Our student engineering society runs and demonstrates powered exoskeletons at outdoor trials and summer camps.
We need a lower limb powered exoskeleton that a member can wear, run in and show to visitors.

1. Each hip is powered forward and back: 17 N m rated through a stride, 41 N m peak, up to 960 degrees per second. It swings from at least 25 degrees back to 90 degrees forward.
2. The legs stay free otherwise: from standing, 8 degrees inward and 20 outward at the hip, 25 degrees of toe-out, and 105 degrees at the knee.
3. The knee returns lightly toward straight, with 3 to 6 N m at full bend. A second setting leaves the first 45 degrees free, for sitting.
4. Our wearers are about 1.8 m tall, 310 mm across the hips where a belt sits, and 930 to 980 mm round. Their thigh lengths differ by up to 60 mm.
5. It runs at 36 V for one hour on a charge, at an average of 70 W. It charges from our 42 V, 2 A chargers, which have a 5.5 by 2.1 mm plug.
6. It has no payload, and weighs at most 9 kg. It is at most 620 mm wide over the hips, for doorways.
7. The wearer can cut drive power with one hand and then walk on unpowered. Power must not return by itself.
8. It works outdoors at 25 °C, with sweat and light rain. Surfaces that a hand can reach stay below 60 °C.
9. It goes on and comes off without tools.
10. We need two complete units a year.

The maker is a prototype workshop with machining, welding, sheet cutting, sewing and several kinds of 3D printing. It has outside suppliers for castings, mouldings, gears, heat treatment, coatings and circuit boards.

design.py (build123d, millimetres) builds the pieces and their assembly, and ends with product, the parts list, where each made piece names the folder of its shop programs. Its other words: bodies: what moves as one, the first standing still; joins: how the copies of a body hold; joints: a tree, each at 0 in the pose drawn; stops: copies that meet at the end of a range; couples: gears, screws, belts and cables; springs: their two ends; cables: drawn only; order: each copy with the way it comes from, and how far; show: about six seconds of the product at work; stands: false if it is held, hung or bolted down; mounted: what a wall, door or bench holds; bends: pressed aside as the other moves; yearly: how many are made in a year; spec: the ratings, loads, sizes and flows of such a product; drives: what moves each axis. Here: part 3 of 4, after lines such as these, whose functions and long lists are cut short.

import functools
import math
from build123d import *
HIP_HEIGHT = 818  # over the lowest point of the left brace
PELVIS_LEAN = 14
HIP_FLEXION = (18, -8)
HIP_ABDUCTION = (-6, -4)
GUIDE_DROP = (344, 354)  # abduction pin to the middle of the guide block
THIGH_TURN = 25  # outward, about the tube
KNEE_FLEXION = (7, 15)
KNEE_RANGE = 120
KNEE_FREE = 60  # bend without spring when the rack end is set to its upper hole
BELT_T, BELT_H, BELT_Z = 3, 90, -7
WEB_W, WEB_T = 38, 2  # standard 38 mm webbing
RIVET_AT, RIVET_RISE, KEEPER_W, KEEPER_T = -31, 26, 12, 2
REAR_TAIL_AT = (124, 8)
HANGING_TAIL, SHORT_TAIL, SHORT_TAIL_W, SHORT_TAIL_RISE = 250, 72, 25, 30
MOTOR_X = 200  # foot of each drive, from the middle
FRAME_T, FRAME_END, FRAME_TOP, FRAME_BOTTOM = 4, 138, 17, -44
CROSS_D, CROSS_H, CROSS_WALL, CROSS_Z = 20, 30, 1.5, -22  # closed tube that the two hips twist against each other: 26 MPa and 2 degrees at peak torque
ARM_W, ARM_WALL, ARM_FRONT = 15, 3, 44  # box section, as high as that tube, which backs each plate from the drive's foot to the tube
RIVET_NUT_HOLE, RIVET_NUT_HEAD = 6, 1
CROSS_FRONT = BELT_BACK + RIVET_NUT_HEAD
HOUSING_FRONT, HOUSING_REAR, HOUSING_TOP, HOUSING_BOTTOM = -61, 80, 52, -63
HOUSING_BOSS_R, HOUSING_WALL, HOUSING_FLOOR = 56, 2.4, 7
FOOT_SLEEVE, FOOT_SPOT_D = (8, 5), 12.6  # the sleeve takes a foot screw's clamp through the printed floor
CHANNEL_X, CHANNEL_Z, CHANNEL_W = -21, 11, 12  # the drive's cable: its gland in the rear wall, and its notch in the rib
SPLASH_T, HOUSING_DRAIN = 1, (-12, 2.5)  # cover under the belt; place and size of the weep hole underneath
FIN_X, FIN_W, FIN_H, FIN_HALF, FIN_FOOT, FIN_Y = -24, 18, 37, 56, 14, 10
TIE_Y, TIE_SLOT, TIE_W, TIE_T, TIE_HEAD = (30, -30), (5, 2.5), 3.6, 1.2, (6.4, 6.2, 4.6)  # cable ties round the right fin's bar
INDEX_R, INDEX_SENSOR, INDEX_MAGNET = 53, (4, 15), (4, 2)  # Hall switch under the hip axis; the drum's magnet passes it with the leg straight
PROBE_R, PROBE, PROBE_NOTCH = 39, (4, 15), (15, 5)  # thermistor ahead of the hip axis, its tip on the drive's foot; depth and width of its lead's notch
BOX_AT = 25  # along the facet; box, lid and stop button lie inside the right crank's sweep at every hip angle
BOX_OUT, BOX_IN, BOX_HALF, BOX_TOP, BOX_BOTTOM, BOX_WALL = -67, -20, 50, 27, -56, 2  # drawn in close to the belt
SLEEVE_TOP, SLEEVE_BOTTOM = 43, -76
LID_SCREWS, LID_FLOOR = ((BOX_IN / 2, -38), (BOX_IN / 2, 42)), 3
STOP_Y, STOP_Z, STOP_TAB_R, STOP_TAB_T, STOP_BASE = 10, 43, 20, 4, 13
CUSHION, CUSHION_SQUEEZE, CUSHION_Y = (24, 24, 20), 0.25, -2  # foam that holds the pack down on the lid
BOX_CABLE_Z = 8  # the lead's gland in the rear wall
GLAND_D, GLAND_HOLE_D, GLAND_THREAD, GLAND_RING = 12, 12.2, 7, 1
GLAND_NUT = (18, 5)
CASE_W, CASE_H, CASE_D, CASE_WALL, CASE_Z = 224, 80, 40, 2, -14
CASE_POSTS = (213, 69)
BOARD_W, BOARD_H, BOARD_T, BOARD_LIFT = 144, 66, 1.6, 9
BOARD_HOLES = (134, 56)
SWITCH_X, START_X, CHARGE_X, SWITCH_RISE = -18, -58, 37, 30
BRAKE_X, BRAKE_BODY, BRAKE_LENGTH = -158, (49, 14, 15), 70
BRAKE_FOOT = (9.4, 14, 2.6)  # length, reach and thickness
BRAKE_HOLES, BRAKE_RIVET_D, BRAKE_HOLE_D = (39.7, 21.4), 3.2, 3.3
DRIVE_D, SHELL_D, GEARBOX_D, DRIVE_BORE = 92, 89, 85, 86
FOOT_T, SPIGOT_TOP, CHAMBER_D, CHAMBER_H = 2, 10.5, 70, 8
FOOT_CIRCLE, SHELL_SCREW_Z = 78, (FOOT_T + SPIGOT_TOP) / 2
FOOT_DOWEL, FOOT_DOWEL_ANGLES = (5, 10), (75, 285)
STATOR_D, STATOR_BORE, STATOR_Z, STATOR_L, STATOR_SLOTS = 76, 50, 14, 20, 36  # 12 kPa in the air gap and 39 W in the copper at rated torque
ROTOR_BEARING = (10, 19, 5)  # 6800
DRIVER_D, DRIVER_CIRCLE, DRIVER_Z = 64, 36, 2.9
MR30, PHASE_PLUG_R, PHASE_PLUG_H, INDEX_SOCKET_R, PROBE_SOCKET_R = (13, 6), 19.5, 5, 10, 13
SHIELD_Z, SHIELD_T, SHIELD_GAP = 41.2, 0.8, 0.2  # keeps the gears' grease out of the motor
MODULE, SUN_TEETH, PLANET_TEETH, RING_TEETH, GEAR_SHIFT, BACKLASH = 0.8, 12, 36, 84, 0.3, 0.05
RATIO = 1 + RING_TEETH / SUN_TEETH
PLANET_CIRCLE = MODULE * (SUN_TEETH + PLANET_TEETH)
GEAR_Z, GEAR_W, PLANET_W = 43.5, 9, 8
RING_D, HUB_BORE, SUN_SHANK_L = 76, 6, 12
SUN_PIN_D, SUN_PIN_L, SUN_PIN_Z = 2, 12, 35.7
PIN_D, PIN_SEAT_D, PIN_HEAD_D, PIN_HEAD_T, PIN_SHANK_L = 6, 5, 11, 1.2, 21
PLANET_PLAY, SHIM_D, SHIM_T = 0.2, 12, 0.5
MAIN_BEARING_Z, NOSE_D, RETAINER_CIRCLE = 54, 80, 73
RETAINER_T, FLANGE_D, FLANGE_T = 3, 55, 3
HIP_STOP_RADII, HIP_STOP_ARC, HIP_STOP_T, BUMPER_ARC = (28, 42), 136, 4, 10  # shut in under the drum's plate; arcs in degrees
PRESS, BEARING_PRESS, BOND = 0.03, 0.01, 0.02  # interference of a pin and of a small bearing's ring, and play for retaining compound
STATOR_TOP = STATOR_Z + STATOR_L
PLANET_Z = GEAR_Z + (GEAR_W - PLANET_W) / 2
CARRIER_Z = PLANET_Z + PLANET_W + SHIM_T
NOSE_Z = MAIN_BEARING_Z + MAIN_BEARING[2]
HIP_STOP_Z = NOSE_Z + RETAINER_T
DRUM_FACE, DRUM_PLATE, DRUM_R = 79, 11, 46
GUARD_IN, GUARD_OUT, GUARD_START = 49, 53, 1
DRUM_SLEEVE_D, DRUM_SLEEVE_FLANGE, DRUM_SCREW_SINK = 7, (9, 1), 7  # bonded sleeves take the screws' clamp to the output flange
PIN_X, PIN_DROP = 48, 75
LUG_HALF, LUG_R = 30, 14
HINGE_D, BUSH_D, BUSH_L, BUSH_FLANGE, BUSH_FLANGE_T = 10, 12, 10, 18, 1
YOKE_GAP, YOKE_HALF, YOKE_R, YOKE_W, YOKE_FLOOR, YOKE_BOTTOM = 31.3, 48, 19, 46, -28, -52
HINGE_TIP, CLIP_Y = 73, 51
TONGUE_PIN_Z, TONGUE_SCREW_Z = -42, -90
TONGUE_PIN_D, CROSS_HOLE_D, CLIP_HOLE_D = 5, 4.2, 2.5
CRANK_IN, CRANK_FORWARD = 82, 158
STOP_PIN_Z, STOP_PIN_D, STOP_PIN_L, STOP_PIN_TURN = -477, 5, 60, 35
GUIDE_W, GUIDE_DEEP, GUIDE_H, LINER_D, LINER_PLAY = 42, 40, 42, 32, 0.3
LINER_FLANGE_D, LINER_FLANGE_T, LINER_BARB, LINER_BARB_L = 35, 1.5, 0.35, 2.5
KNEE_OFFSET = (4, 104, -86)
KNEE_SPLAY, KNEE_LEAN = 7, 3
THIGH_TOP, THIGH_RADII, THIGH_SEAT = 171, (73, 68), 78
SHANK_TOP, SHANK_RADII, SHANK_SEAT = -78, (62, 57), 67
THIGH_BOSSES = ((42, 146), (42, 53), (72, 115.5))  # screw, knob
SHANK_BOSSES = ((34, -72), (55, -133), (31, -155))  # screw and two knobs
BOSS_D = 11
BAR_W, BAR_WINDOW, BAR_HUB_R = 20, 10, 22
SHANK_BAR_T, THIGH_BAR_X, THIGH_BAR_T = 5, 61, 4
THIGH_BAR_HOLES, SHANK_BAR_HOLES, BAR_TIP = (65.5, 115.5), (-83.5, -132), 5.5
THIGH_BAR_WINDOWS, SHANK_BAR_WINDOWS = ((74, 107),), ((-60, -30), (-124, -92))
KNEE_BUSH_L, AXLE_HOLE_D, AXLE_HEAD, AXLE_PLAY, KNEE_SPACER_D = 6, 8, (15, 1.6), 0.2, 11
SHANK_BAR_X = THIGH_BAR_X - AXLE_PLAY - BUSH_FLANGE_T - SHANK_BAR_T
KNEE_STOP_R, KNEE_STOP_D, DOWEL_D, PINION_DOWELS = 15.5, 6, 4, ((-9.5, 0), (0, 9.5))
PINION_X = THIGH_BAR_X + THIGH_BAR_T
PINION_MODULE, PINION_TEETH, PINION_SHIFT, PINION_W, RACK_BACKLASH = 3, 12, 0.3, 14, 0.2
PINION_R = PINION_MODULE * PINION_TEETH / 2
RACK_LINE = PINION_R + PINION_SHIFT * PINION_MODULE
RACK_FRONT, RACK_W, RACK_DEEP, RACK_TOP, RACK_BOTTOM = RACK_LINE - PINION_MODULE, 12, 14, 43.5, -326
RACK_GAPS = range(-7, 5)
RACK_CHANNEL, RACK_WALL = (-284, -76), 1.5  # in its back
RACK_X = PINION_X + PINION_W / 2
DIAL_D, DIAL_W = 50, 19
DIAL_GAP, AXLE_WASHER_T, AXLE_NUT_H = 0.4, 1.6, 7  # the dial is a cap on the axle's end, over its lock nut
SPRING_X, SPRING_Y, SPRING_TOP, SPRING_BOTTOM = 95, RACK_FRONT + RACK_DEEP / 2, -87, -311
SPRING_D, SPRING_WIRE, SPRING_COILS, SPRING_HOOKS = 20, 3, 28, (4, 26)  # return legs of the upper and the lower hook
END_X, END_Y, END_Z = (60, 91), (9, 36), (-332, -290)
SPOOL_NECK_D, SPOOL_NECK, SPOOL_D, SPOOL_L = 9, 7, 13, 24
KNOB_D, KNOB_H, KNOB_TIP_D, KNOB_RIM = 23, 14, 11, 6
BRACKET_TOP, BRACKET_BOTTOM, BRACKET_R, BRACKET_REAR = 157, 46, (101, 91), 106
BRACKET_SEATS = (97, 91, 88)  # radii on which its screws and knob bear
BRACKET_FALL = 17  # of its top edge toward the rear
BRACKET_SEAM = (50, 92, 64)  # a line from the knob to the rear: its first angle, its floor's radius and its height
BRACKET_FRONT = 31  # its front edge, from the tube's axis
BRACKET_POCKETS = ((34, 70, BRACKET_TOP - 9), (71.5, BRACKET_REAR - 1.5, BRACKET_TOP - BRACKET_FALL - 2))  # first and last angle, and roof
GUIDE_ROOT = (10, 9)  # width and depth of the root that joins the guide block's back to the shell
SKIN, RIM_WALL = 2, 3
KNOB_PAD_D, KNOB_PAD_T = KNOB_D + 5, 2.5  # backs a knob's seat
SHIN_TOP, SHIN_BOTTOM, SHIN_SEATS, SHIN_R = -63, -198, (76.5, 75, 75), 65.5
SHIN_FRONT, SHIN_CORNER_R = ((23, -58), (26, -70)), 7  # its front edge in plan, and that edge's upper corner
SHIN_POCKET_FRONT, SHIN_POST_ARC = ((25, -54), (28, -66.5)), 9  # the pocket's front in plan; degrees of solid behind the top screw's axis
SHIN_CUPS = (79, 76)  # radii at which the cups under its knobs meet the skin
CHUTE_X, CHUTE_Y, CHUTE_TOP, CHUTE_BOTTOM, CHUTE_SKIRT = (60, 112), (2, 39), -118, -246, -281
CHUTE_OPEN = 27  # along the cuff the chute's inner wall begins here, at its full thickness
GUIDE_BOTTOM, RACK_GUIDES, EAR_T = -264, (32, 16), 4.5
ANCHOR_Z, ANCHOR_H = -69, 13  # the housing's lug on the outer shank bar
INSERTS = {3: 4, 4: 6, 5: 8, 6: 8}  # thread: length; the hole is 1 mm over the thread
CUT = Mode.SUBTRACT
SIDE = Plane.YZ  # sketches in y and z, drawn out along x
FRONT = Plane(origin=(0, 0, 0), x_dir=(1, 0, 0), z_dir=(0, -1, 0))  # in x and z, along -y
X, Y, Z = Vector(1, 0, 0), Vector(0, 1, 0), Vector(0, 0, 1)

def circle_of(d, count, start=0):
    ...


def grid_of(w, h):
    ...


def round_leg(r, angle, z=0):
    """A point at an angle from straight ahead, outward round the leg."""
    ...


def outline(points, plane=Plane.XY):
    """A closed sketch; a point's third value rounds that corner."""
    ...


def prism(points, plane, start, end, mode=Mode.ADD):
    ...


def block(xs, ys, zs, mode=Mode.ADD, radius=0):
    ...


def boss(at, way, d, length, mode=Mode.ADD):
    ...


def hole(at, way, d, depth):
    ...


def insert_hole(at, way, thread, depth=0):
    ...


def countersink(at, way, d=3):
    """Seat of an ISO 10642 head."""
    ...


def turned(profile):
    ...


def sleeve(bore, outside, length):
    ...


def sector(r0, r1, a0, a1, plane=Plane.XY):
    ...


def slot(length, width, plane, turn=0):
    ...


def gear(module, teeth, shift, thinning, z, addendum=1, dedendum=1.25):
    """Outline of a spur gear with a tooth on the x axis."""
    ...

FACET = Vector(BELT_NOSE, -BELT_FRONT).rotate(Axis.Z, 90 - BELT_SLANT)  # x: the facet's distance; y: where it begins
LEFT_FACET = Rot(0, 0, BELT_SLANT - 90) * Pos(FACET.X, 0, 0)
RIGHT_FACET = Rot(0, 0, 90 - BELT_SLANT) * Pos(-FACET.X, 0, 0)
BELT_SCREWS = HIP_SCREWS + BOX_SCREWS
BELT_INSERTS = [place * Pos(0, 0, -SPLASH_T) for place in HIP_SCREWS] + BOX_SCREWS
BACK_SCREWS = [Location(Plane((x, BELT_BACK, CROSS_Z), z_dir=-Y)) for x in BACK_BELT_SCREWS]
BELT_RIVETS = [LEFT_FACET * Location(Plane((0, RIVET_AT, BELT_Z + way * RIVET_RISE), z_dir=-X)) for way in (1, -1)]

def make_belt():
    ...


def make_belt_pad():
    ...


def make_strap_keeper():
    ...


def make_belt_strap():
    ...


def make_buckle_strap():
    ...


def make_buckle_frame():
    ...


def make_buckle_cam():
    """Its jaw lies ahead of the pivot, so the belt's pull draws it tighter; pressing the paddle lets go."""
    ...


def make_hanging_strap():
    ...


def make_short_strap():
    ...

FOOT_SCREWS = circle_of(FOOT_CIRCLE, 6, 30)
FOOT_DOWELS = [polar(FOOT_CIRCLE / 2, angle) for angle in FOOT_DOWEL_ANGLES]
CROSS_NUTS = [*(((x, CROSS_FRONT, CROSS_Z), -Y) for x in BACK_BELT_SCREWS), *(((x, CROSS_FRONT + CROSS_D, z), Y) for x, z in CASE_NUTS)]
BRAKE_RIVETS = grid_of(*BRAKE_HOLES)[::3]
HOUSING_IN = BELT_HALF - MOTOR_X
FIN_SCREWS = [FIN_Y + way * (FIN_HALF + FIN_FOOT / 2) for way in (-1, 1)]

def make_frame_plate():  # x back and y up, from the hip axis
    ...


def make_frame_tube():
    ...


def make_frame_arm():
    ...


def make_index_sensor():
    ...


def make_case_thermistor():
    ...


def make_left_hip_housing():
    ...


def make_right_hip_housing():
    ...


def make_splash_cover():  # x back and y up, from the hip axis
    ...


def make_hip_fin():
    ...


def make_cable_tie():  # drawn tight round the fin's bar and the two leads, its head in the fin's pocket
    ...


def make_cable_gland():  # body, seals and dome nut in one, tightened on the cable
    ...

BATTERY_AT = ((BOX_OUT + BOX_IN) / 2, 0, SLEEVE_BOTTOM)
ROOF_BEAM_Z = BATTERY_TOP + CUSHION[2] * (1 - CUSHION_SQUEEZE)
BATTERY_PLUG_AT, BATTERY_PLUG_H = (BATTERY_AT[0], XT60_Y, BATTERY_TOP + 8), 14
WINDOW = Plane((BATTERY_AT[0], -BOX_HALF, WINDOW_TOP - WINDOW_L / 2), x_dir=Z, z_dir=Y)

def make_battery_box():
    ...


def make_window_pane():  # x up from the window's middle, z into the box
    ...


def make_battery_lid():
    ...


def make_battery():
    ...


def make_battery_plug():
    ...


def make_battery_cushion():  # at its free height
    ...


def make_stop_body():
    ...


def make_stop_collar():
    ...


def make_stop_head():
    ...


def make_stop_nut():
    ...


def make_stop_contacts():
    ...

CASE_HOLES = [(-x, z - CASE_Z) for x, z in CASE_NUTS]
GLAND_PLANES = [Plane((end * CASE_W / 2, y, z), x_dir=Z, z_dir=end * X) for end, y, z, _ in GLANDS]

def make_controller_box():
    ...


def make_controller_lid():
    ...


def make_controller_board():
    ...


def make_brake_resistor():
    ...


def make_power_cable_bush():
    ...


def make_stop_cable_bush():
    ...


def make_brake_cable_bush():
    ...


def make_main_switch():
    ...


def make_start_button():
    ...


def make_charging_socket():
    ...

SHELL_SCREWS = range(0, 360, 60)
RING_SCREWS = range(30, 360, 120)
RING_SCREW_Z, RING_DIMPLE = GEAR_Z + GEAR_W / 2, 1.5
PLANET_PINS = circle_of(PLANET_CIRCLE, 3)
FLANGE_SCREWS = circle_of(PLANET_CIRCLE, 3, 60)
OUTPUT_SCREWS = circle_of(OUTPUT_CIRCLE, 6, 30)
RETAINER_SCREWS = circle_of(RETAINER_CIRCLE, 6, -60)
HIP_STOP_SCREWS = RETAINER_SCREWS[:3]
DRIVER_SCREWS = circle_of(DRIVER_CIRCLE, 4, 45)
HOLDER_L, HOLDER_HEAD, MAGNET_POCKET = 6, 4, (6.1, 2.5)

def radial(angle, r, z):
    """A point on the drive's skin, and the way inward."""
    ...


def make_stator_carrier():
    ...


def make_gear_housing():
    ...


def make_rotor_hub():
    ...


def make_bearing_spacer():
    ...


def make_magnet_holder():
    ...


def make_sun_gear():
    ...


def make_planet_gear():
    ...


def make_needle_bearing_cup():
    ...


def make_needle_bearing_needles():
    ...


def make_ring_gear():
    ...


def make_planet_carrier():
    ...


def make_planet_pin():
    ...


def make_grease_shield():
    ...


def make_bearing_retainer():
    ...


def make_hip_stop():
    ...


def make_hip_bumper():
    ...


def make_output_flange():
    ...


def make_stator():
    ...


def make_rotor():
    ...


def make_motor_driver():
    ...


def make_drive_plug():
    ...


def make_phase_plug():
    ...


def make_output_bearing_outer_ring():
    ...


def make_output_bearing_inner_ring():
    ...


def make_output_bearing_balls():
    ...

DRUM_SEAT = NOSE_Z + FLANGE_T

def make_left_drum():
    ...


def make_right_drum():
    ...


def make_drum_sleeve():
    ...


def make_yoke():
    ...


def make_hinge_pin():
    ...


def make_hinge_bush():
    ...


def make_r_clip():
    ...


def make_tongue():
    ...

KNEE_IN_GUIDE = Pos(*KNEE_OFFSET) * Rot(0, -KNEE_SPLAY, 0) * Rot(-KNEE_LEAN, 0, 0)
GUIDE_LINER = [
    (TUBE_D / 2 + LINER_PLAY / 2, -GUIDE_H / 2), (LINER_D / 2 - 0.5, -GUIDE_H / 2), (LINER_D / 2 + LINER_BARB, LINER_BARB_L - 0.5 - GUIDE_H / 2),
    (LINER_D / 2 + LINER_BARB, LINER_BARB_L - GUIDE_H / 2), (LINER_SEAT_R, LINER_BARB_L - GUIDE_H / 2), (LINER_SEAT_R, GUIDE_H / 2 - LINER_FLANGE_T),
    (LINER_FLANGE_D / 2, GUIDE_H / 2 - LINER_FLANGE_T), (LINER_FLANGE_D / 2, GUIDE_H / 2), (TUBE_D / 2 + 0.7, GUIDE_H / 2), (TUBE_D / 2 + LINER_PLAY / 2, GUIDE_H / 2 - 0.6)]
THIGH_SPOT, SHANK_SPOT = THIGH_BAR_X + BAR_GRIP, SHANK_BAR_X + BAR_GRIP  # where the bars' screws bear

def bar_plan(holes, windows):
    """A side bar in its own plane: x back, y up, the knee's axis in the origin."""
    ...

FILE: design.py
KNEE_SEAT_D, KNEE_SLOT_W = BUSH_D, KNEE_STOP_D + 0.6
KNEE_SLOT_SLACK = math.degrees((KNEE_SLOT_W - KNEE_STOP_D) / 2 / KNEE_STOP_R)
DOWEL_SEAT_D, KNEE_STOP_SEAT_D = DOWEL_D - PRESS, KNEE_STOP_D - PRESS


def make_thigh_bar():
    with BuildPart() as bar:
        extrude(bar_plan(THIGH_BAR_HOLES, THIGH_BAR_WINDOWS), THIGH_BAR_T)
        with BuildSketch():  # its ends stop the knee at straight and at full bend
            with BuildLine(mode=Mode.PRIVATE) as arc:
                CenterArc((0, 0), KNEE_STOP_R, KNEE_SLOT_SLACK - 90, KNEE_RANGE - 2 * KNEE_SLOT_SLACK)
            SlotArc(arc.edge(), KNEE_SLOT_W)
            Circle(AXLE_HOLE_D / 2)
            with Locations(*PINION_DOWELS):
                Circle(DOWEL_SEAT_D / 2)
            with Locations(*((0, y) for y in THIGH_BAR_HOLES)):
                Circle(2)
        extrude(amount=THIGH_BAR_T, mode=CUT)
    return bar.part


def make_shank_bar():
    with BuildPart() as bar:
        extrude(bar_plan(SHANK_BAR_HOLES, SHANK_BAR_WINDOWS), SHANK_BAR_T)
        with BuildSketch():
            Circle(KNEE_SEAT_D / 2)
            with Locations((0, -KNEE_STOP_R)):
                Circle(KNEE_STOP_SEAT_D / 2)
            with Locations((0, ANCHOR_Z)):
                Circle(2.25)
            with Locations(*((0, y) for y in SHANK_BAR_HOLES)):
                Circle(2)
        extrude(amount=SHANK_BAR_T, mode=CUT)
        countersink((0, ANCHOR_Z, 0), Z, 4)
    return bar.part


def axle_profile(grip, thread):
    """From the shank bar's inner face: head, journal, a shoulder against the thigh bar, and an M6 end."""
    (head, head_t), journal, r = AXLE_HEAD, HINGE_D / 2 - 0.02, AXLE_HOLE_D / 2 - 0.02
    under, shoulder = -AXLE_PLAY, THIGH_BAR_X - SHANK_BAR_X
    return [(0, under - head_t), (head / 2 - 0.5, under - head_t), (head / 2, under - head_t + 0.5), (head / 2, under), (journal, under), (journal, shoulder - 0.2),
            (journal - 0.2, shoulder), (r, shoulder), (r, grip - 0.4), (r - 0.4, grip), (3, grip), (3, grip + thread - 0.7), (2.3, grip + thread), (0, grip + thread)]


KNEE_SPACER_L = PINION_W + AXLE_PLAY  # takes the lock nut's clamp through the pinion
OUTER_NUT_X, DIAL_X = PINION_X + KNEE_SPACER_L + AXLE_WASHER_T, PINION_X + PINION_W + DIAL_GAP
OUTER_AXLE = axle_profile(PINION_X + PINION_W - SHANK_BAR_X - 1, 17)
INNER_AXLE = axle_profile(PINION_X - SHANK_BAR_X - 0.5, 10)
KNEE_SPACER = [(4.05, 0), (KNEE_SPACER_D / 2 - 0.02, 0), (KNEE_SPACER_D / 2 - 0.02, KNEE_SPACER_L), (4.05, KNEE_SPACER_L)]
SPRING_SPOOL = [(3.2, 0), (SPOOL_NECK_D / 2, 0), (SPOOL_NECK_D / 2, SPOOL_NECK), (SPOOL_D / 2, SPOOL_NECK), (SPOOL_D / 2, SPOOL_L), (3.2, SPOOL_L)]
COVER_T, COVER_FLOOR = 9, 2
AXLE_SLOT, PINION_HOLE_D, RACK_HOLE_D = (1.5, 0.8), DOWEL_D + 0.1, 6.2


def lathe_piece(profile):
    with BuildPart() as part:
        turned(profile)
    return part.part


def knee_axle(profile):
    width, deep = AXLE_SLOT
    with BuildPart() as axle:
        turned(profile)
        block((-AXLE_HEAD[0], AXLE_HEAD[0]), (-width / 2, width / 2), (profile[0][1], profile[0][1] + deep), CUT)
    return axle.part


def make_outer_knee_axle():
    return knee_axle(OUTER_AXLE)


def make_inner_knee_axle():
    return knee_axle(INNER_AXLE)


def make_knee_spacer():
    return lathe_piece(KNEE_SPACER)


def make_spring_spool():
    return lathe_piece(SPRING_SPOOL)


def make_guide_liner():
    return lathe_piece(GUIDE_LINER)


def make_hinge_cover():
    with BuildPart() as cover:
        with BuildSketch():
            with Locations((0, -16)):
                SlotOverall(2 * BAR_HUB_R + 34, 2 * BAR_HUB_R + 2, rotation=90)
        extrude(amount=COVER_T)
        fillet(cover.edges().group_by(Axis.Z)[-1], 5)
        extrude(slot(34, 24, Plane((0, -39, 0)), 0), COVER_T - 3, mode=CUT)
        hole((0, 0, 0), Z, 6.4, COVER_T)
        hole((0, 0, COVER_FLOOR), Z, 16, COVER_T)
        boss((*PINION_DOWELS[1], 0), -Z, DOWEL_D - 0.4, 3)  # a peg against turning
    return cover.part


def make_knee_pinion():
    with BuildPart() as pinion:
        extrude(gear(PINION_MODULE, PINION_TEETH, PINION_SHIFT, RACK_BACKLASH, 0), PINION_W, dir=Z)
        hole((0, 0, 0), Z, KNEE_SPACER_D, PINION_W)
        for x, y in PINION_DOWELS:
            hole((x, y, 0), Z, PINION_HOLE_D, PINION_W)
    return pinion.part


RACK_PITCH = math.pi * PINION_MODULE
RACK_HOLES = (SPRING_BOTTOM, SPRING_BOTTOM + PINION_R * math.radians(KNEE_FREE))


def make_knee_rack():
    root, slope = RACK_LINE + 1.25 * PINION_MODULE, math.tan(math.radians(20))
    half = lambda y: RACK_PITCH / 4 + RACK_BACKLASH / 2 + (RACK_LINE - y) * slope
    with BuildPart() as rack:
        block((-RACK_W / 2, RACK_W / 2), (RACK_FRONT, RACK_FRONT + RACK_DEEP), (RACK_BOTTOM, RACK_TOP))
        for z in (k * RACK_PITCH for k in RACK_GAPS):
            prism([(RACK_FRONT, z - half(RACK_FRONT)), (root, z - half(root)), (root, z + half(root)), (RACK_FRONT, z + half(RACK_FRONT))], SIDE, -RACK_W, RACK_W, CUT)
        for z in RACK_HOLES:
            hole((-RACK_W, SPRING_Y, z), X, RACK_HOLE_D, 2 * RACK_W)
        floor = Plane((0, RACK_FRONT + RACK_WALL, sum(RACK_CHANNEL) / 2), x_dir=Z, z_dir=Y)
        extrude(slot(RACK_CHANNEL[1] - RACK_CHANNEL[0], RACK_W - 2 * RACK_WALL, floor), RACK_DEEP, mode=CUT)
    return rack.part


@functools.cache
def make_left_rack_end():
    with BuildPart() as end:
        block(END_X, END_Y, END_Z, radius=2)
        block((RACK_X - RACK_W / 2 - 0.2, RACK_X + RACK_W / 2 + 0.2), (RACK_FRONT - 0.2, RACK_FRONT + RACK_DEEP + 0.2), END_Z, CUT)
        block((RACK_X - 2, RACK_X + 7), (END_Y[0], END_Y[0] + 1.5), (END_Z[0] + 7, END_Z[1] - 7), CUT)  # a recess in its front
        insert_hole((END_X[1], SPRING_Y, SPRING_BOTTOM), -X, 6)
        hole((END_X[0], SPRING_Y, SPRING_BOTTOM), X, 6.3, END_X[1] - END_X[0])
    return end.part


def make_right_rack_end():
    return mirror(make_left_rack_end(), Plane.YZ)


def rack_travel(knee):
    return PINION_R * math.radians(knee)


def knee_spring(knee):
    """The extension spring as it hangs at this bend, from the middle of its upper bolt down.

    Free, it is 229 inside its hooks; with the knee straight, 231.5. The lower hook's long return keeps it on the spool when it is set slack.
    """
    r, wire = (SPRING_D - SPRING_WIRE) / 2, SPRING_WIRE / 2
    upper = 3 + wire - r
    lower = SPRING_BOTTOM - SPRING_TOP - rack_travel(knee) - SPOOL_NECK_D / 2 - wire + r
    top = upper - 16
    bottom = top - SPRING_COILS * SPRING_WIRE
    with BuildPart() as spring:
        turned([(r - wire, top), (r + wire, top), (r + wire, bottom), (r - wire, bottom)])
        for root, centre, way, leg in zip((top - 2, bottom + 2), (upper, lower), (1, -1), SPRING_HOOKS):
            with BuildLine(SIDE) as hook:
                Line((-r, root), (-r, centre))
                ThreePointArc((-r, centre), (0, centre + way * r), (r, centre))
                Line((r, centre), (r, centre - way * leg))
            with BuildSketch(Plane((0, -r, root))):
                Circle(wire - 0.02)
            sweep(path=hook.line)
    return spring.part


def make_left_knee_spring():
    return knee_spring(KNEE_FLEXION[0])


def make_right_knee_spring():
    return knee_spring(KNEE_FLEXION[1])


def make_knee_dial():
    r, hub = DIAL_D / 2, OUTER_NUT_X + AXLE_NUT_H - DIAL_X
    with BuildPart() as dial:
        turned([(8, hub), (8, DIAL_W - 3), (r - 3, DIAL_W - 3), (r - 3, 0), (r, 0), (r, DIAL_W - 1.5), (r - 1.5, DIAL_W), (0, DIAL_W), (0, DIAL_W - 1.6), (3.5, DIAL_W - 1.6), (3.5, hub)])
    return dial.part


def make_knob():
    r = KNOB_D / 2
    with BuildPart() as knob:
        turned([(0, KNOB_H - 1), (1.5, KNOB_H - 1), (1.5, KNOB_H), (KNOB_TIP_D / 2, KNOB_H, 2), (r, KNOB_RIM, 4), (r, 1), (r - 1, 0), (2.5, 0), (2.5, 8), (0, 8)])
    return knob.part


def pillars(bosses, seat, ends):
    """Posts from a cuff's bosses out to where the screws and knobs bear."""
    for (angle, z), end in zip(bosses, ends):
        boss(round_leg(seat, angle, z), round_leg(1, angle), BOSS_D + 2, end - seat)
        hole(round_leg(seat, angle, z), -round_leg(1, angle), BOSS_D + 3.5, 6)
        hole(round_leg(seat, angle, z), round_leg(1, angle), 4.5, 40)


@functools.cache
def make_left_thigh_bracket():
    guide = Plane(KNEE_IN_GUIDE.inverse())
    top, bottom, inner = BRACKET_R[0], BRACKET_R[1], THIGH_SEAT + 0.5
    w, d, h = GUIDE_W / 2, GUIDE_DEEP / 2, GUIDE_H / 2

    def shell(section, a0, a1, mode=Mode.ADD):
        revolve(outline(section, Plane((0, 0, 0), x_dir=round_leg(1, a0), z_dir=round_leg(1, a0).cross(Z))), Axis.Z, a1 - a0, mode=mode)

    sill, rack_room = BRACKET_BOTTOM + RIM_WALL, PINION_X + PINION_W + 1
    with BuildPart() as pockets:  # toward the cuff
        for a0, a1, roof in BRACKET_POCKETS:
            skin = bottom + (top - bottom) * (roof - BRACKET_BOTTOM) / (BRACKET_TOP - BRACKET_BOTTOM) - SKIN
            shell([(inner - 1, sill), (bottom - SKIN, sill), (skin, roof), (inner - 1, roof)], a0, a1)
        split(bisect_by=Plane(guide.origin + guide.x_dir * (BRACKET_FRONT + RIM_WALL), z_dir=guide.x_dir))  # a full wall stays behind the front edge
        for angle, z in THIGH_BOSSES:  # the posts run on into the skin
            hole(round_leg(inner - 2, angle, z), round_leg(1, angle), BOSS_D + 2, top - inner + 2)
        hole(round_leg(BRACKET_SEATS[1] - KNOB_PAD_T, *THIGH_BOSSES[1]), round_leg(1, THIGH_BOSSES[1][0]), KNOB_PAD_D, 2 * KNOB_PAD_T)
    with BuildPart() as bracket:
        shell([(inner, BRACKET_BOTTOM), (bottom, BRACKET_BOTTOM, 2), (top, BRACKET_TOP, 3), (inner, BRACKET_TOP)], 20, BRACKET_REAR)
        prism([(-40, -20), (41, -20), (41, 21), (BRACKET_FRONT, 21, 3), (BRACKET_FRONT, 60), (-40, 60)], guide, -60, 120, CUT)  # the front edge runs with the tube
        prism([(-72, BRACKET_TOP), (30, BRACKET_TOP - BRACKET_FALL), (30, BRACKET_TOP + 1), (-72, BRACKET_TOP + 1)], SIDE, 0, top + 1, CUT)
        start, floor, seam = BRACKET_SEAM
        shell([(floor, seam), (top, seam), (top, seam + 1), (floor, seam + 1)], start, BRACKET_REAR + 1, CUT)
        add(pockets.part, mode=CUT)
        prism([(-w, 6 - d), (5 - w, -d, 2), (w - 1, -d, 2), (43, 13), (43, 24), (w, d + 3), (6 - w, d), (-w, d - 6)], guide, -h, h)
        prism([(BRACKET_FRONT + i * GUIDE_ROOT[0], d + j * GUIDE_ROOT[1]) for i, j in ((0, 0), (1, 0), (1, 1), (0, 1))], guide, -h, h)
        add(Solid.make_cylinder(LINER_D / 2, GUIDE_H, guide.offset(-h)), mode=CUT)
        add(Solid.make_cylinder(LINER_FLANGE_D / 2 + 0.2, 2, guide.offset(h - LINER_FLANGE_T)), mode=CUT)
        add(Solid.make_cylinder(LINER_D / 2 + LINER_BARB + 0.3, LINER_BARB_L + 0.1, guide.offset(-h)), mode=CUT)
        hole((0, 0, 0), Z, 2 * inner - 1, THIGH_TOP)
        # a lug behind the dial, with a slot for a strap
        block((81, 90), (18, 35), (BRACKET_BOTTOM - 6, BRACKET_BOTTOM + 10), radius=1)
        block((81, 94), (27, 35), (10, BRACKET_BOTTOM + 4), radius=1)
        block((90, 116), (27, 35), (10, 33), radius=1)
        block((98, 112), (29.5, 32.5), (10, 33), CUT)
        pillars(THIGH_BOSSES, THIGH_SEAT, (BRACKET_SEATS[0], BRACKET_SEATS[1], BRACKET_SEATS[2] + 6))
        for (angle, z), r, size in zip(THIGH_BOSSES, BRACKET_SEATS, (9, KNOB_D + 1, 8.5)):
            hole(round_leg(r, angle, z), round_leg(1, angle), size, 20)
        hole((PINION_X - 1, 0, 0), X, 2 * math.hypot(RACK_TOP, RACK_FRONT + RACK_DEEP) + 3, PINION_W + 2)  # room for the rack's head
        rib = round_leg(1, BRACKET_POCKETS[1][0])
        prism([(0, 0), (rack_room, rack_room * rib.Y / rib.X), (rack_room, 0)], Plane.XY, BRACKET_BOTTOM, sill, CUT)  # there the floor ends square, at the rib
    return bracket.part


def make_right_thigh_bracket():
    return mirror(make_left_thigh_bracket(), Plane.YZ)


@functools.cache
def make_left_shank_housing():
    (x0, x1), (y0, y1) = CHUTE_X, CHUTE_Y
    rack_x = (RACK_X - RACK_W / 2 - 0.3, RACK_X + RACK_W / 2 + 0.3)
    rack_y = (RACK_FRONT - 0.3, RACK_FRONT + RACK_DEEP + 0.3)
    web, (inside, outside) = SPRING_X - SPRING_D / 2 - 1.5, SHIN_FRONT
    with BuildPart() as pocket:  # toward the cuff
        prism([*SHIN_POCKET_FRONT, (61.5, -54.5, 46), (web - SKIN, -7), (web - SKIN, y0), (50, y0)], Plane.XY, SHIN_BOTTOM + RIM_WALL, SHIN_TOP - RIM_WALL)
        angle, z = SHANK_BOSSES[0]  # the corner round the top screw's post stays solid
        extrude(sector(SHIN_R / 2, web, -90, angle + SHIN_POST_ARC - 90, Plane.XY.offset(z - BOSS_D)), 2 * BOSS_D, dir=Z, mode=CUT)
    with BuildPart() as housing:
        prism([inside, (*outside, 2), (63, -56.5, 48), (web, -8, 20), (web, y0 + SKIN), (50, y0 + SKIN)], Plane.XY, SHIN_BOTTOM, SHIN_TOP)
        along = Vector(inside) - Vector(outside)
        prism([(0, 0, SHIN_CORNER_R), (150, 0), (150, 150), (0, 150)], Plane((*outside, SHIN_TOP), x_dir=along.rotate(Axis.Z, -90), z_dir=along), -50, 100, Mode.INTERSECT)
        add(pocket.part, mode=CUT)
        prism([(x0, CHUTE_SKIRT), (x0 + 12, CHUTE_SKIRT), (x1, CHUTE_BOTTOM, 6), (x1, CHUTE_TOP), (x0, CHUTE_TOP)], FRONT, -y1, -y0)
        block((x0 + SKIN, x1 - SKIN), (y0 + SKIN, y1 - SKIN), (CHUTE_SKIRT, CHUTE_TOP), CUT)
        block((x0 - 1, web + 12), (y0 + SKIN, y1), (CHUTE_SKIRT, GUIDE_BOTTOM), CUT)
        for zs in ((SHIN_TOP - RACK_GUIDES[0], SHIN_TOP), (GUIDE_BOTTOM, GUIDE_BOTTOM + RACK_GUIDES[1])):  # the rack's two guides
            block((x0, web), (rack_y[0] - 3, rack_y[1] + 4), zs)
            block(rack_x, rack_y, zs, CUT)
        block((web - SKIN, web), (y0, y1), (GUIDE_BOTTOM, SPRING_TOP + 11))
        prism([(y0, CHUTE_TOP - 1), (y1, CHUTE_TOP - 1), (y1, SPRING_TOP + 11, 12), (SPRING_Y - 13, SPRING_TOP + 11, 10)], SIDE, x1 - EAR_T, x1)
        boss((x1 - 1, SPRING_Y, SPRING_TOP), -X, 14, INSERTS[6] - 1)
        hole((x1, SPRING_Y, SPRING_TOP), -X, 6.3, x1 - rack_x[1] - 1)
        insert_hole((x1, SPRING_Y, SPRING_TOP), -X, 6)
        hole((0, 0, SHIN_BOTTOM - 12), Z, 2 * SHIN_R, -SHIN_BOTTOM)
        block((x0 - 1, x0 + SKIN), (y0 + SKIN, CHUTE_OPEN), (SHIN_BOTTOM - 12, CHUTE_TOP), CUT)  # leaves no feather edge along the cuff
        bar = SHANK_BAR_X + SHANK_BAR_T  # the upper guide is screwed to the bar, which holds the rack in mesh
        block((bar, bar + 10), (-6, rack_y[0]), (SHIN_TOP - ANCHOR_H, SHIN_TOP))
        insert_hole((bar, 0, ANCHOR_Z), X, 4)
        for z in SHANK_BAR_HOLES:  # room for the heads of the bar's screws
            hole((SHANK_SPOT - 4, 0, z), X, 11, 8)
        for (angle, z), r, rim in zip(SHANK_BOSSES[1:], SHIN_SEATS[1:], SHIN_CUPS):
            boss(round_leg(rim, angle, z), -round_leg(1, angle), KNOB_PAD_D, rim - r + 3)
        pillars(SHANK_BOSSES, SHANK_SEAT, SHIN_SEATS)
        for (angle, z), r, size in zip(SHANK_BOSSES, SHIN_SEATS, (9, KNOB_D + 1, KNOB_D + 1)):
            hole(round_leg(r, angle, z), round_leg(1, angle), size, 12)
    return housing.part


def make_right_shank_housing():
    return mirror(make_left_shank_housing(), Plane.YZ)


# ======== Standard parts

def shank_of(d, length, head):
    tip = 0.12 * d
    return [(0, -length), (d / 2 - tip, -length), (d / 2, tip - length), *head]


def hex_socket(z, across, depth):
    add(Solid.extrude(Face(Wire.make_polygon([(x, y, z) for x, y in circle_of(across / math.cos(math.pi / 6), 6)])), -Z * depth), mode=CUT)


@functools.cache
def cap_screw(d, length):  # ISO 4762
    head, key = {2.5: (4.5, 2), 3: (5.5, 2.5), 4: (7, 3), 5: (8.5, 4), 6: (10, 5)}[d]
    with BuildPart() as screw:
        turned(shank_of(d, length, [(d / 2, 0), (head / 2, 0), (head / 2, 0.9 * d), (head / 2 - 0.1 * d, d), (0, d)]))
        hex_socket(d, key, 0.55 * d)
    return screw.part


@functools.cache
def button_screw(d, length):  # ISO 7380
    r, h = 0.95 * d, 0.55 * d
    with BuildPart() as screw:
        turned(shank_of(d, length, [(d / 2, 0), (r, 0), (r, 0.35 * h, 0.3 * h), (0.42 * r, h), (0, h)]))
        hex_socket(h, {3: 2, 4: 2.5, 5: 3}[d], 0.6 * h)
    return screw.part


@functools.cache
def countersunk_screw(length, d=3):  # ISO 10642
    with BuildPart() as screw:
        turned(shank_of(d, length, [(d / 2, -0.62 * d), (1.12 * d, 0), (0, 0)]))
        hex_socket(0, {3: 2, 4: 2.5}[d], 0.43 * d)
    return screw.part


@functools.cache
def set_screw(d, length):  # ISO 4026
    with BuildPart() as screw:
        turned(shank_of(d, length, [(d / 2, 0), (0, 0)]))
        hex_socket(0, d / 2, 0.7 * d)
    return screw.part


@functools.cache
def stud(d, length):
    return lathe_piece(shank_of(d, length, [(d / 2, 0), (0, 0)]))


@functools.cache
def nut(d, height, collar=0):
    across = {4: 7, 6: 10, 7: 10, 8: 13, 10: 16, GLAND_D: GLAND_NUT[0]}[d]
    with BuildPart() as part:
        with BuildSketch():
            RegularPolygon(across / 2, 6, major_radius=False)
        extrude(amount=height)
        if collar:
            boss((0, 0, height), Z, 0.92 * across, collar)
        hole((0, 0, 0), Z, d, height + collar)
    return part.part


@functools.cache
def insert(d):
    return lathe_piece([(d / 2, 0), (d / 2 + 0.5, 0), (d / 2 + 0.5, -INSERTS[d]), (d / 2, -INSERTS[d])])


@functools.cache
def dowel(d, length):
    c = 0.1 * d
    return lathe_piece([(0, 0), (d / 2 - c, 0), (d / 2, c), (d / 2, length - c), (d / 2 - c, length), (0, length)])


@functools.cache
def spring_pin(d, length):  # ISO 8752, as it sits in its hole
    wall, taper, gap = {2: (0.4, 0.45, 0.24), 5: (1, 1, 0.6)}[d]
    with BuildPart() as pin:
        with Locations((0, 0, -length / 2)):
            Cylinder(d / 2, length)
            chamfer(pin.edges().filter_by(GeomType.CIRCLE), taper, 0.5 * wall)
            Cylinder(d / 2 - wall, length, mode=CUT)
        with Locations((0, -d / 2, -length / 2)):
            Box(gap, d, length, mode=CUT)
    return pin.part


def rivet_nut():
    r = RIVET_NUT_HOLE / 2 - 0.05
    return lathe_piece([(2.35, RIVET_NUT_HEAD), (4.5, RIVET_NUT_HEAD), (4.5, 0), (r, 0), (r, -9.6), (r - 0.4, -10), (2, -10), (2, -5.5), (2.35, -5.5)])


def rivet(grip):
    return lathe_piece([(0, 2.4), (3.5, 2.4, 2.3), (3.5, 0), (2, 0), (2, -grip), (3.5, -grip), (3.5, -grip - 2.4, 2.3), (0, -grip - 2.4)])


def blind_rivet(d, grip):  # set, with its mandrel's stump
    r = d / 2
    return lathe_piece([(0, 0.4 * d), (r, 0.4 * d), (1.05 * d, 0.14 * d), (1.05 * d, 0), (r, 0), (r, -grip), (0.72 * d, -grip, 0.15 * d), (0.54 * d, -grip - d), (0, -grip - d)])


def inner_ring(bore, outside, width):
    return sleeve(bore, bore + 0.32 * (outside - bore), width)


def outer_ring(bore, outside, width):
    return sleeve(bore + 0.32 * (outside - bore) + 0.4, outside, width)


# ======== Where each link stands

PELVIS = Pos(0, 0, HIP_HEIGHT) * Rot(PELVIS_LEAN, 0, 0)
BATTERY_BOX = PELVIS * RIGHT_FACET * Pos(0, BOX_AT, 0)
BATTERY_GLAND = BATTERY_BOX * Location(Plane((BATTERY_AT[0], BOX_HALF, BOX_CABLE_Z), x_dir=Z, z_dir=Y))
STOP = BATTERY_BOX * Location(Plane((BOX_OUT, STOP_Y, STOP_Z), x_dir=Y, z_dir=-X))
CASE = PELVIS * Location(Plane((0, CROSS_FRONT + CROSS_D + RIVET_NUT_HEAD, CASE_Z), x_dir=-X, z_dir=Y))
BRAKE = PELVIS * Location(Plane((BRAKE_X, CROSS_FRONT + CROSS_D, CROSS_Z), x_dir=-X, z_dir=Y))
CHARGE_SOCKET = CASE * Location(Plane((CHARGE_X, -CASE_H / 2, SWITCH_RISE), x_dir=X, z_dir=-Y))
MAIN_SWITCH, START_BUTTON = (CASE * Location(Plane((x, CASE_H / 2, SWITCH_RISE), x_dir=X, z_dir=Y)) for x in (SWITCH_X, START_X))
FLAT = Location(SIDE)  # lays a flat piece's z along x
OVER = Rot(180, 0, 0)


def aim(at, way):
    return Location(Plane(at, z_dir=way))


def point(frame, at=(0, 0, 0)):
    return list((frame * Pos(*at)).position)


def heading(frame, way=Z):
    return list((frame * Pos(*way)).position - frame.position)


class Leg:
    """The frames of one side. Places are given as on the left, and mirrored for the right."""

    def __init__(self, index):
        self.index, self.name, self.hand = index, ("left", "right")[index], (1, -1)[index]
        s, self.flexion, self.abduction, self.bend = self.hand, HIP_FLEXION[index], HIP_ABDUCTION[index], KNEE_FLEXION[index]
        self.hip = PELVIS * Pos(s * MOTOR_X, 0, 0)
        self.drive = self.hip * Location(Plane((0, 0, 0), x_dir=-Y, z_dir=s * X))
        self.gland = self.hip * Location(Plane((s * CHANNEL_X, HOUSING_REAR, CHANNEL_Z), x_dir=Z, z_dir=Y))
        self.fin = self.hip * Pos(s * FIN_X, FIN_Y, HOUSING_TOP) * Rot(0, 0, 180 * index)
        self.carrier = self.drive * Rot(0, 0, -s * self.flexion)
        self.rotor = self.drive * Rot(0, 0, -s * self.flexion * RATIO)
        self.planets = [self.carrier * Rot(0, 0, a) * Pos(PLANET_CIRCLE / 2, 0, PLANET_Z) * Rot(0, 0, 180 / PLANET_TEETH + s * self.flexion * RING_TEETH / PLANET_TEETH) for a in (0, 120, 240)]
        self.drum = self.hip * Rot(-self.flexion, 0, 0)
        self.lug = self.drum * Pos(s * PIN_X, 0, -PIN_DROP)
        self.link = self.lug * Rot(0, -s * self.abduction, 0)
        self.tube = self.link * Pos(-s * CRANK_IN, -CRANK_FORWARD, 0)
        self.plug = self.tube * Rot(0, 0, s * STOP_PIN_TURN)
        self.guide = self.tube * Pos(0, 0, -GUIDE_DROP[index]) * Rot(0, 0, s * THIGH_TURN)
        self.knee = self.guide * Pos(self.out(KNEE_OFFSET)) * Rot(0, -s * KNEE_SPLAY, 0) * Rot(-KNEE_LEAN, 0, 0)
        self.shank = self.knee * Rot(self.bend, 0, 0)
        self.rack = self.shank * Pos(0, 0, -rack_travel(self.bend))
        self.flip = Rot(0, 90 - 90 * s, 0)

    def out(self, v):
        v = Vector(v)
        return Vector(self.hand * v.X, v.Y, v.Z)

    def at(self, frame, at, way):
        return frame * aim(self.out(at), self.out(way))

    def flat(self, frame, x, thick):
        """A flat piece that lies between x and x + thick."""
        return frame * Pos(min(self.hand * x, self.hand * (x + thick)), 0, 0) * FLAT

    def facing(self, frame, x, side):
        """A flat piece that begins x from the knee's middle, on its outer (1) or inner (-1) side, and whose z points away from the knee."""
        way = self.hand * side
        return frame * Location(Plane((way * x, 0, 0), x_dir=way * Y, z_dir=way * X))

    def on_cuff(self, frame, place, r):
        return self.at(frame, round_leg(r, *place), round_leg(1, place[0]))

    def knobs(self):
        return [self.on_cuff(self.knee, THIGH_BOSSES[1], BRACKET_SEATS[1]), *(self.on_cuff(self.shank, b, r) for b, r in zip(SHANK_BOSSES[1:], SHIN_SEATS[1:]))]

    def copies(self, piece, each=1):
        return [f"{piece}-{self.index * each + k + 1}" for k in range(each)]

    def copy(self, piece):
        return self.copies(piece)[0]

    def own(self, piece):
        return f"{self.name.capitalize()} {piece}-1"


LEGS = LEFT, RIGHT = Leg(0), Leg(1)
SIDES = (1, -1)  # outer and inner side of a knee
FOOT_SEAT = -FRAME_T - FOOT_SLEEVE[1]
HINGE_NUT_Y = YOKE_HALF + 2
ROTOR_BEARINGS = (SPIGOT_TOP, STATOR_TOP - ROTOR_BEARING[2])
BUSH_PLACES = [CASE * Location(plane) for plane in GLAND_PLANES]
GLAND_PLACES = [(LEFT.gland, HOUSING_WALL), (RIGHT.gland, HOUSING_WALL), (BATTERY_GLAND, BOX_WALL)]
BUCKLE = PELVIS * LEFT_FACET * Pos(0, FACET.Y, BELT_Z)
REAR_TAIL = PELVIS * Pos(MOTOR_X, *REAR_TAIL_AT) * FLAT
BAR_SCREWS = [(name, spot, z, side) for name, spot, holes in (("knee", THIGH_SPOT, THIGH_BAR_HOLES), ("shank", SHANK_SPOT, SHANK_BAR_HOLES)) for side in SIDES for z in holes]
SPRING_BOLT_X = CHUTE_X[1] + 8

def shell_screws(leg):
    return [leg.drive * aim(at, -way) for at, way in (radial(a, DRIVE_D / 2, SHELL_SCREW_Z) for a in SHELL_SCREWS)]


def ring_screws(leg):
    return [leg.drive * aim(at, -way) for at, way in (radial(a, RING_D / 2 - RING_DIMPLE + 6, RING_SCREW_Z) for a in RING_SCREWS)]


def cuff_inserts(leg):
    return [*(leg.on_cuff(leg.knee, b, THIGH_SEAT) for b in THIGH_BOSSES), *(leg.on_cuff(leg.shank, b, SHANK_SEAT) for b in SHANK_BOSSES)]


def copies(piece, places):
    return [place * piece for place in places]


if __name__ == "__main__":
    assembly = Compound(children=[
        # Waist
        *copies(make_frame_plate(), [g.flat(g.hip, -FRAME_T, FRAME_T) for g in LEGS]),  # Frame plate
        PELVIS * make_frame_tube(),  # Frame tube-1
        *copies(make_frame_arm(), [g.hip * Pos(g.out((-FRAME_T - ARM_W / 2, CROSS_FRONT, CROSS_Z))) * Location(FRONT) for g in LEGS]),  # Frame arm
        *copies(rivet_nut(), [PELVIS * aim(*p) for p in CROSS_NUTS]),  # Rivet nut
        PELVIS * make_belt(),  # Belt-1
        PELVIS * make_belt_pad(),  # Belt pad-1
        PELVIS * LEFT_FACET * Pos(0, 0, BELT_Z) * make_belt_strap(),  # Belt strap-1
        PELVIS * Pos(0, 0, BELT_Z) * make_buckle_strap(),  # Buckle strap-1
        BUCKLE * make_buckle_frame(),  # Buckle frame-1
        BUCKLE * make_buckle_cam(),  # Buckle cam-1
        PELVIS * LEFT_FACET * Pos(0, RIVET_AT, BELT_Z) * make_strap_keeper(),  # Strap keeper-1
        *copies(rivet(BELT_T + KEEPER_T), [PELVIS * p * Pos(0, 0, BELT_T) for p in BELT_RIVETS]),  # Strap rivet
        *copies(sleeve(4.3, 12, 1), [PELVIS * p * Pos(0, 0, BELT_T) for p in BACK_SCREWS]),  # Back washer
        *copies(button_screw(4, 16), [PELVIS * p * Pos(0, 0, BELT_T + 1) for p in BACK_SCREWS]),  # Back screw
        *copies(sleeve(5.3, 15, 1), [PELVIS * p * Pos(0, 0, BELT_T) for p in BELT_SCREWS]),  # Belt washer
        *copies(button_screw(5, 12), [PELVIS * p * Pos(0, 0, BELT_T + 1) for p in BELT_SCREWS]),  # Belt screw
        *copies(insert(5), [PELVIS * p for p in BELT_INSERTS]),  # Belt insert
        REAR_TAIL * Rot(0, 0, -90 - PELVIS_LEAN) * make_hanging_strap(),  # Hanging strap-1
        REAR_TAIL * Pos(0, 0, WEB_T) * Rot(0, 0, SHORT_TAIL_RISE) * make_short_strap(),  # Short strap-1
        REAR_TAIL * Pos(0, 0, 2 * WEB_T) * button_screw(4, 16),  # Strap screw-1
        REAR_TAIL * Pos(0, 0, -FRAME_T) * OVER * nut(4, 3.2, 1.8),  # Strap nut-1
        LEFT.hip * make_left_hip_housing(),  # Left hip housing-1
        RIGHT.hip * make_right_hip_housing(),  # Right hip housing-1
        *copies(make_splash_cover(), [g.flat(g.hip, HOUSING_IN, SPLASH_T) for g in LEGS]),  # Splash cover
        *copies(make_cable_gland(), [place for place, _ in GLAND_PLACES]),  # Cable gland
        *copies(nut(GLAND_D, GLAND_NUT[1]), [place * Pos(0, 0, -wall) * OVER for place, wall in GLAND_PLACES]),  # Gland nut
        *copies(make_hip_fin(), [g.fin for g in LEGS]),  # Hip fin
        *copies(make_cable_tie(), [RIGHT.fin * Pos(0, y, 0) for y in TIE_Y]),  # Cable tie
        *copies(insert(4), [g.at(g.hip, (FIN_X, y, HOUSING_TOP), Z) for g in LEGS for y in FIN_SCREWS]),  # Fin insert
        *copies(button_screw(4, 10), [g.at(g.hip, (FIN_X, y, HOUSING_TOP + 4), Z) for g in LEGS for y in FIN_SCREWS]),  # Fin screw
        *copies(make_index_sensor(), [g.at(g.hip, (0, 0, -INDEX_R), -X) for g in LEGS]),  # Index sensor
        *copies(make_case_thermistor(), [g.at(g.hip, (0, -PROBE_R, 0), -X) for g in LEGS]),  # Case thermistor
        *copies(dowel(*FOOT_DOWEL), [g.drive * Pos(x, y, -FRAME_T + 0.2) for g in LEGS for x, y in FOOT_DOWELS]),  # Foot dowel
        *copies(sleeve(4.3, *FOOT_SLEEVE), [g.at(g.hip, (-FRAME_T, y, z), -X) for g in LEGS for y, z in FOOT_SCREWS]),  # Foot sleeve
        *copies(sleeve(4.3, 12, 1), [g.at(g.hip, (FOOT_SEAT, y, z), -X) for g in LEGS for y, z in FOOT_SCREWS]),  # Foot washer
        *copies(cap_screw(4, 20), [g.at(g.hip, (FOOT_SEAT - 1, y, z), -X) for g in LEGS for y, z in FOOT_SCREWS]),  # Foot screw
        # Battery and stop button
        BATTERY_BOX * make_battery_box(),  # Battery box-1
        BATTERY_BOX * Location(WINDOW) * make_window_pane(),  # Window pane-1
        BATTERY_BOX * make_battery_lid(),  # Battery lid-1
        BATTERY_BOX * Pos(*BATTERY_AT) * make_battery(),  # Battery-1
        BATTERY_BOX * Pos(*BATTERY_PLUG_AT) * make_battery_plug(),  # Battery plug-1
        BATTERY_BOX * Pos(BATTERY_AT[0], CUSHION_Y, ROOF_BEAM_Z - CUSHION[2]) * make_battery_cushion(),  # Battery cushion-1
        *copies(insert(3), [BATTERY_BOX * aim((x, y, SLEEVE_BOTTOM), -Z) for x, y in LID_SCREWS]),  # Battery lid insert
        *copies(button_screw(3, 8), [BATTERY_BOX * aim((x, y, SLEEVE_BOTTOM - LID_FLOOR), -Z) for x, y in LID_SCREWS]),  # Battery lid screw
        STOP * make_stop_body(),  # Emergency stop button body-1
        STOP * Pos(0, 0, STOP_BASE) * make_stop_collar(),  # Emergency stop button collar-1
        STOP * make_stop_head(),  # Emergency stop button head-1
        STOP * Pos(0, 0, -STOP_TAB_T - 6) * make_stop_nut(),  # Emergency stop button nut-1
        STOP * make_stop_contacts(),  # Emergency stop button contacts-1
        # Controller
        CASE * make_controller_box(),  # Controller box-1
        CASE * Pos(0, 0, CASE_D) * make_controller_lid(),  # Controller lid-1
        CASE * Pos(0, 0, BOARD_LIFT) * make_controller_board(),  # Controller board-1
        *copies(button_screw(4, 16), [CASE * Pos(x, y, CASE_WALL) for x, y in CASE_HOLES]),  # Box screw
        *copies(insert(3), [CASE * Pos(x, y, z) for grid, z in ((BOARD_HOLES, BOARD_LIFT), (CASE_POSTS, CASE_D)) for x, y in grid_of(*grid)]),  # Box insert
        *copies(button_screw(3, 6), [CASE * Pos(x, y, BOARD_LIFT + BOARD_T) for x, y in grid_of(*BOARD_HOLES)]),  # Board screw
        *copies(button_screw(3, 6), [CASE * Pos(x, y, CASE_D + CASE_WALL) for x, y in grid_of(*CASE_POSTS)]),  # Lid screw
        *copies(make_power_cable_bush(), BUSH_PLACES[:3]),  # Power cable bush
        BUSH_PLACES[3] * make_stop_cable_bush(),  # Stop cable bush-1
        BUSH_PLACES[4] * make_brake_cable_bush(),  # Brake cable bush-1
        BRAKE * make_brake_resistor(),  # Brake resistor-1
        *copies(blind_rivet(BRAKE_RIVET_D, BRAKE_FOOT[2] + CROSS_WALL), [BRAKE * Pos(x, y, BRAKE_FOOT[2]) for x, y in BRAKE_RIVETS]),  # Resistor rivet
        MAIN_SWITCH * make_main_switch(),  # Main switch-1
        START_BUTTON * make_start_button(),  # Start button-1
        START_BUTTON * nut(7, 1.8),  # Start button nut-1
        CHARGE_SOCKET * make_charging_socket(),  # Charging socket-1
        CHARGE_SOCKET * Pos(0, 0, -CASE_WALL) * OVER * nut(8, 4),  # Charging socket nut-1
        # Hip motors
        *copies(make_stator_carrier(), [g.drive for g in LEGS]),  # Stator carrier
        *copies(make_stator(), [g.drive * Pos(0, 0, STATOR_Z) for g in LEGS]),  # Hip motor stator
        *copies(make_rotor(), [g.rotor * Pos(0, 0, STATOR_Z) for g in LEGS]),  # Hip motor rotor
        *copies(make_rotor_hub(), [g.rotor for g in LEGS]),  # Rotor hub
        *copies(outer_ring(*ROTOR_BEARING), [g.drive * Pos(0, 0, z) for g in LEGS for z in ROTOR_BEARINGS]),  # Rotor bearing outer ring
        *copies(inner_ring(*ROTOR_BEARING), [g.rotor * Pos(0, 0, z) for g in LEGS for z in ROTOR_BEARINGS]),  # Rotor bearing inner ring
        *copies(make_bearing_spacer(), [g.rotor * Pos(0, 0, SPIGOT_TOP + ROTOR_BEARING[2]) for g in LEGS]),  # Bearing spacer
        *copies(make_magnet_holder(), [g.rotor * Pos(0, 0, SPIGOT_TOP) for g in LEGS]),  # Magnet holder
        *copies(dowel(6, 2.5), [g.rotor * Pos(0, 0, SPIGOT_TOP - HOLDER_HEAD) for g in LEGS]),  # Encoder magnet
        *copies(make_motor_driver(), [g.drive * Pos(0, 0, DRIVER_Z) for g in LEGS]),  # Motor driver board
        *copies(cap_screw(2.5, 10), [g.drive * Pos(x, y, DRIVER_Z) * OVER for g in LEGS for x, y in DRIVER_SCREWS]),  # Driver screw
        *copies(make_drive_plug(), [g.drive * Pos(0, 0, DRIVER_Z - 7) for g in LEGS]),  # Drive plug
        *copies(make_phase_plug(), [g.drive * Pos(0, PHASE_PLUG_R, DRIVER_Z - PHASE_PLUG_H) for g in LEGS]),  # Phase plug
        # Hip gearing
        *copies(make_gear_housing(), [g.drive for g in LEGS]),  # Gear housing
        *copies(countersunk_screw(10), [p for g in LEGS for p in shell_screws(g)]),  # Shell screw
        *copies(make_ring_gear(), [g.drive * Pos(0, 0, GEAR_Z) for g in LEGS]),  # Ring gear
        *copies(set_screw(4, 6), [p for g in LEGS for p in ring_screws(g)]),  # Ring set screw
        *copies(make_sun_gear(), [g.rotor * Pos(0, 0, GEAR_Z) for g in LEGS]),  # Sun gear
        *copies(spring_pin(SUN_PIN_D, SUN_PIN_L), [g.rotor * Pos(SUN_PIN_L / 2, 0, SUN_PIN_Z) * Rot(90, 0, 0) * Rot(0, 90, 0) for g in LEGS]),  # Sun spring pin
        *copies(make_planet_gear(), [p for g in LEGS for p in g.planets]),  # Planet gear
        *copies(make_needle_bearing_cup(), [p for g in LEGS for p in g.planets]),  # Needle bearing cup
        *copies(make_needle_bearing_needles(), [p for g in LEGS for p in g.planets]),  # Needle bearing needles
        *copies(make_planet_pin(), [g.carrier * Pos(x, y, CARRIER_Z) for g in LEGS for x, y in PLANET_PINS]),  # Planet pin
        *copies(sleeve(PIN_D + 0.1, SHIM_D, SHIM_T), [g.carrier * Pos(x, y, CARRIER_Z - SHIM_T) for g in LEGS for x, y in PLANET_PINS]),  # Planet shim
        *copies(make_planet_carrier(), [g.carrier for g in LEGS]),  # Planet carrier
        *copies(make_grease_shield(), [g.drive * Pos(0, 0, SHIELD_Z) for g in LEGS]),  # Grease shield
        *copies(make_output_bearing_outer_ring(), [g.drive * Pos(0, 0, MAIN_BEARING_Z) for g in LEGS]),  # Output bearing outer ring
        *copies(make_output_bearing_balls(), [g.carrier * Pos(0, 0, MAIN_BEARING_Z) for g in LEGS]),  # Output bearing balls
        *copies(make_output_bearing_inner_ring(), [g.carrier * Pos(0, 0, MAIN_BEARING_Z) for g in LEGS]),  # Output bearing inner ring
        *copies(make_bearing_retainer(), [g.drive * Pos(0, 0, NOSE_Z) for g in LEGS]),  # Bearing retainer
        *copies(countersunk_screw(8), [g.drive * Pos(x, y, HIP_STOP_Z) for g in LEGS for x, y in RETAINER_SCREWS[3:]]),  # Retainer screw
        *copies(make_hip_stop(), [g.drive * Pos(0, 0, HIP_STOP_Z) for g in LEGS]),  # Hip stop
        *copies(make_hip_bumper(), [g.drive * Pos(0, 0, HIP_STOP_Z) * Rot(0, 0, way * (HIP_STOP_ARC + BUMPER_ARC) / 2) for g in LEGS for way in (-1, 1)]),  # Hip bumper
        *copies(countersunk_screw(12), [g.drive * Pos(x, y, HIP_STOP_Z + HIP_STOP_T) for g in LEGS for x, y in HIP_STOP_SCREWS]),  # Hip stop screw
        *copies(make_output_flange(), [g.carrier * Pos(0, 0, NOSE_Z) for g in LEGS]),  # Output flange
        *copies(countersunk_screw(10), [g.carrier * Pos(x, y, NOSE_Z + FLANGE_T) for g in LEGS for x, y in FLANGE_SCREWS]),  # Flange screw
        # Drums, hinges, cranks and tubes
        LEFT.drum * make_left_drum(),  # Left drum-1
        RIGHT.drum * make_right_drum(),  # Right drum-1
        *copies(make_drum_sleeve(), [g.carrier * Pos(x, y, DRUM_SEAT) for g in LEGS for x, y in OUTPUT_SCREWS]),  # Drum sleeve
        *copies(cap_screw(4, 16), [g.carrier * Pos(x, y, DRUM_FACE - DRUM_SCREW_SINK) for g in LEGS for x, y in OUTPUT_SCREWS]),  # Drum screw
        *copies(dowel(*INDEX_MAGNET), [g.at(g.drum, (GUARD_START, 0, -INDEX_R), X) for g in LEGS]),  # Index magnet
        *copies(make_hinge_bush(), [g.lug * aim(way * LUG_HALF * Y, way * Y) for g in LEGS for way in (-1, 1)]),  # Hinge bush
        *copies(make_yoke(), [g.link * Rot(0, 0, 180 * g.index) for g in LEGS]),  # Yoke
        *copies(make_hinge_pin(), [g.link * Location(FRONT) * Rot(0, 0, 180 * g.index) for g in LEGS]),  # Hinge pin
        *copies(sleeve(10.5, 20, 2), [g.link * aim(way * YOKE_HALF * Y, way * Y) for g in LEGS for way in (-1, 1)]),  # Hinge washer
        *copies(nut(10, 8.4, 3), [g.link * aim(-HINGE_NUT_Y * Y, -Y) for g in LEGS]),  # Hinge nut
        *copies(make_r_clip(), [g.link * Location(FRONT) * Pos(0, 0, -CLIP_Y) * Rot(0, 0, 180 * (1 - g.index)) for g in LEGS]),  # R-clip
        *copies(make_tongue(), [g.link for g in LEGS]),  # Tongue
        *copies(spring_pin(TONGUE_PIN_D, 40), [g.at(g.link, (-20, 0, TONGUE_PIN_Z), -X) for g in LEGS]),  # Tongue spring pin
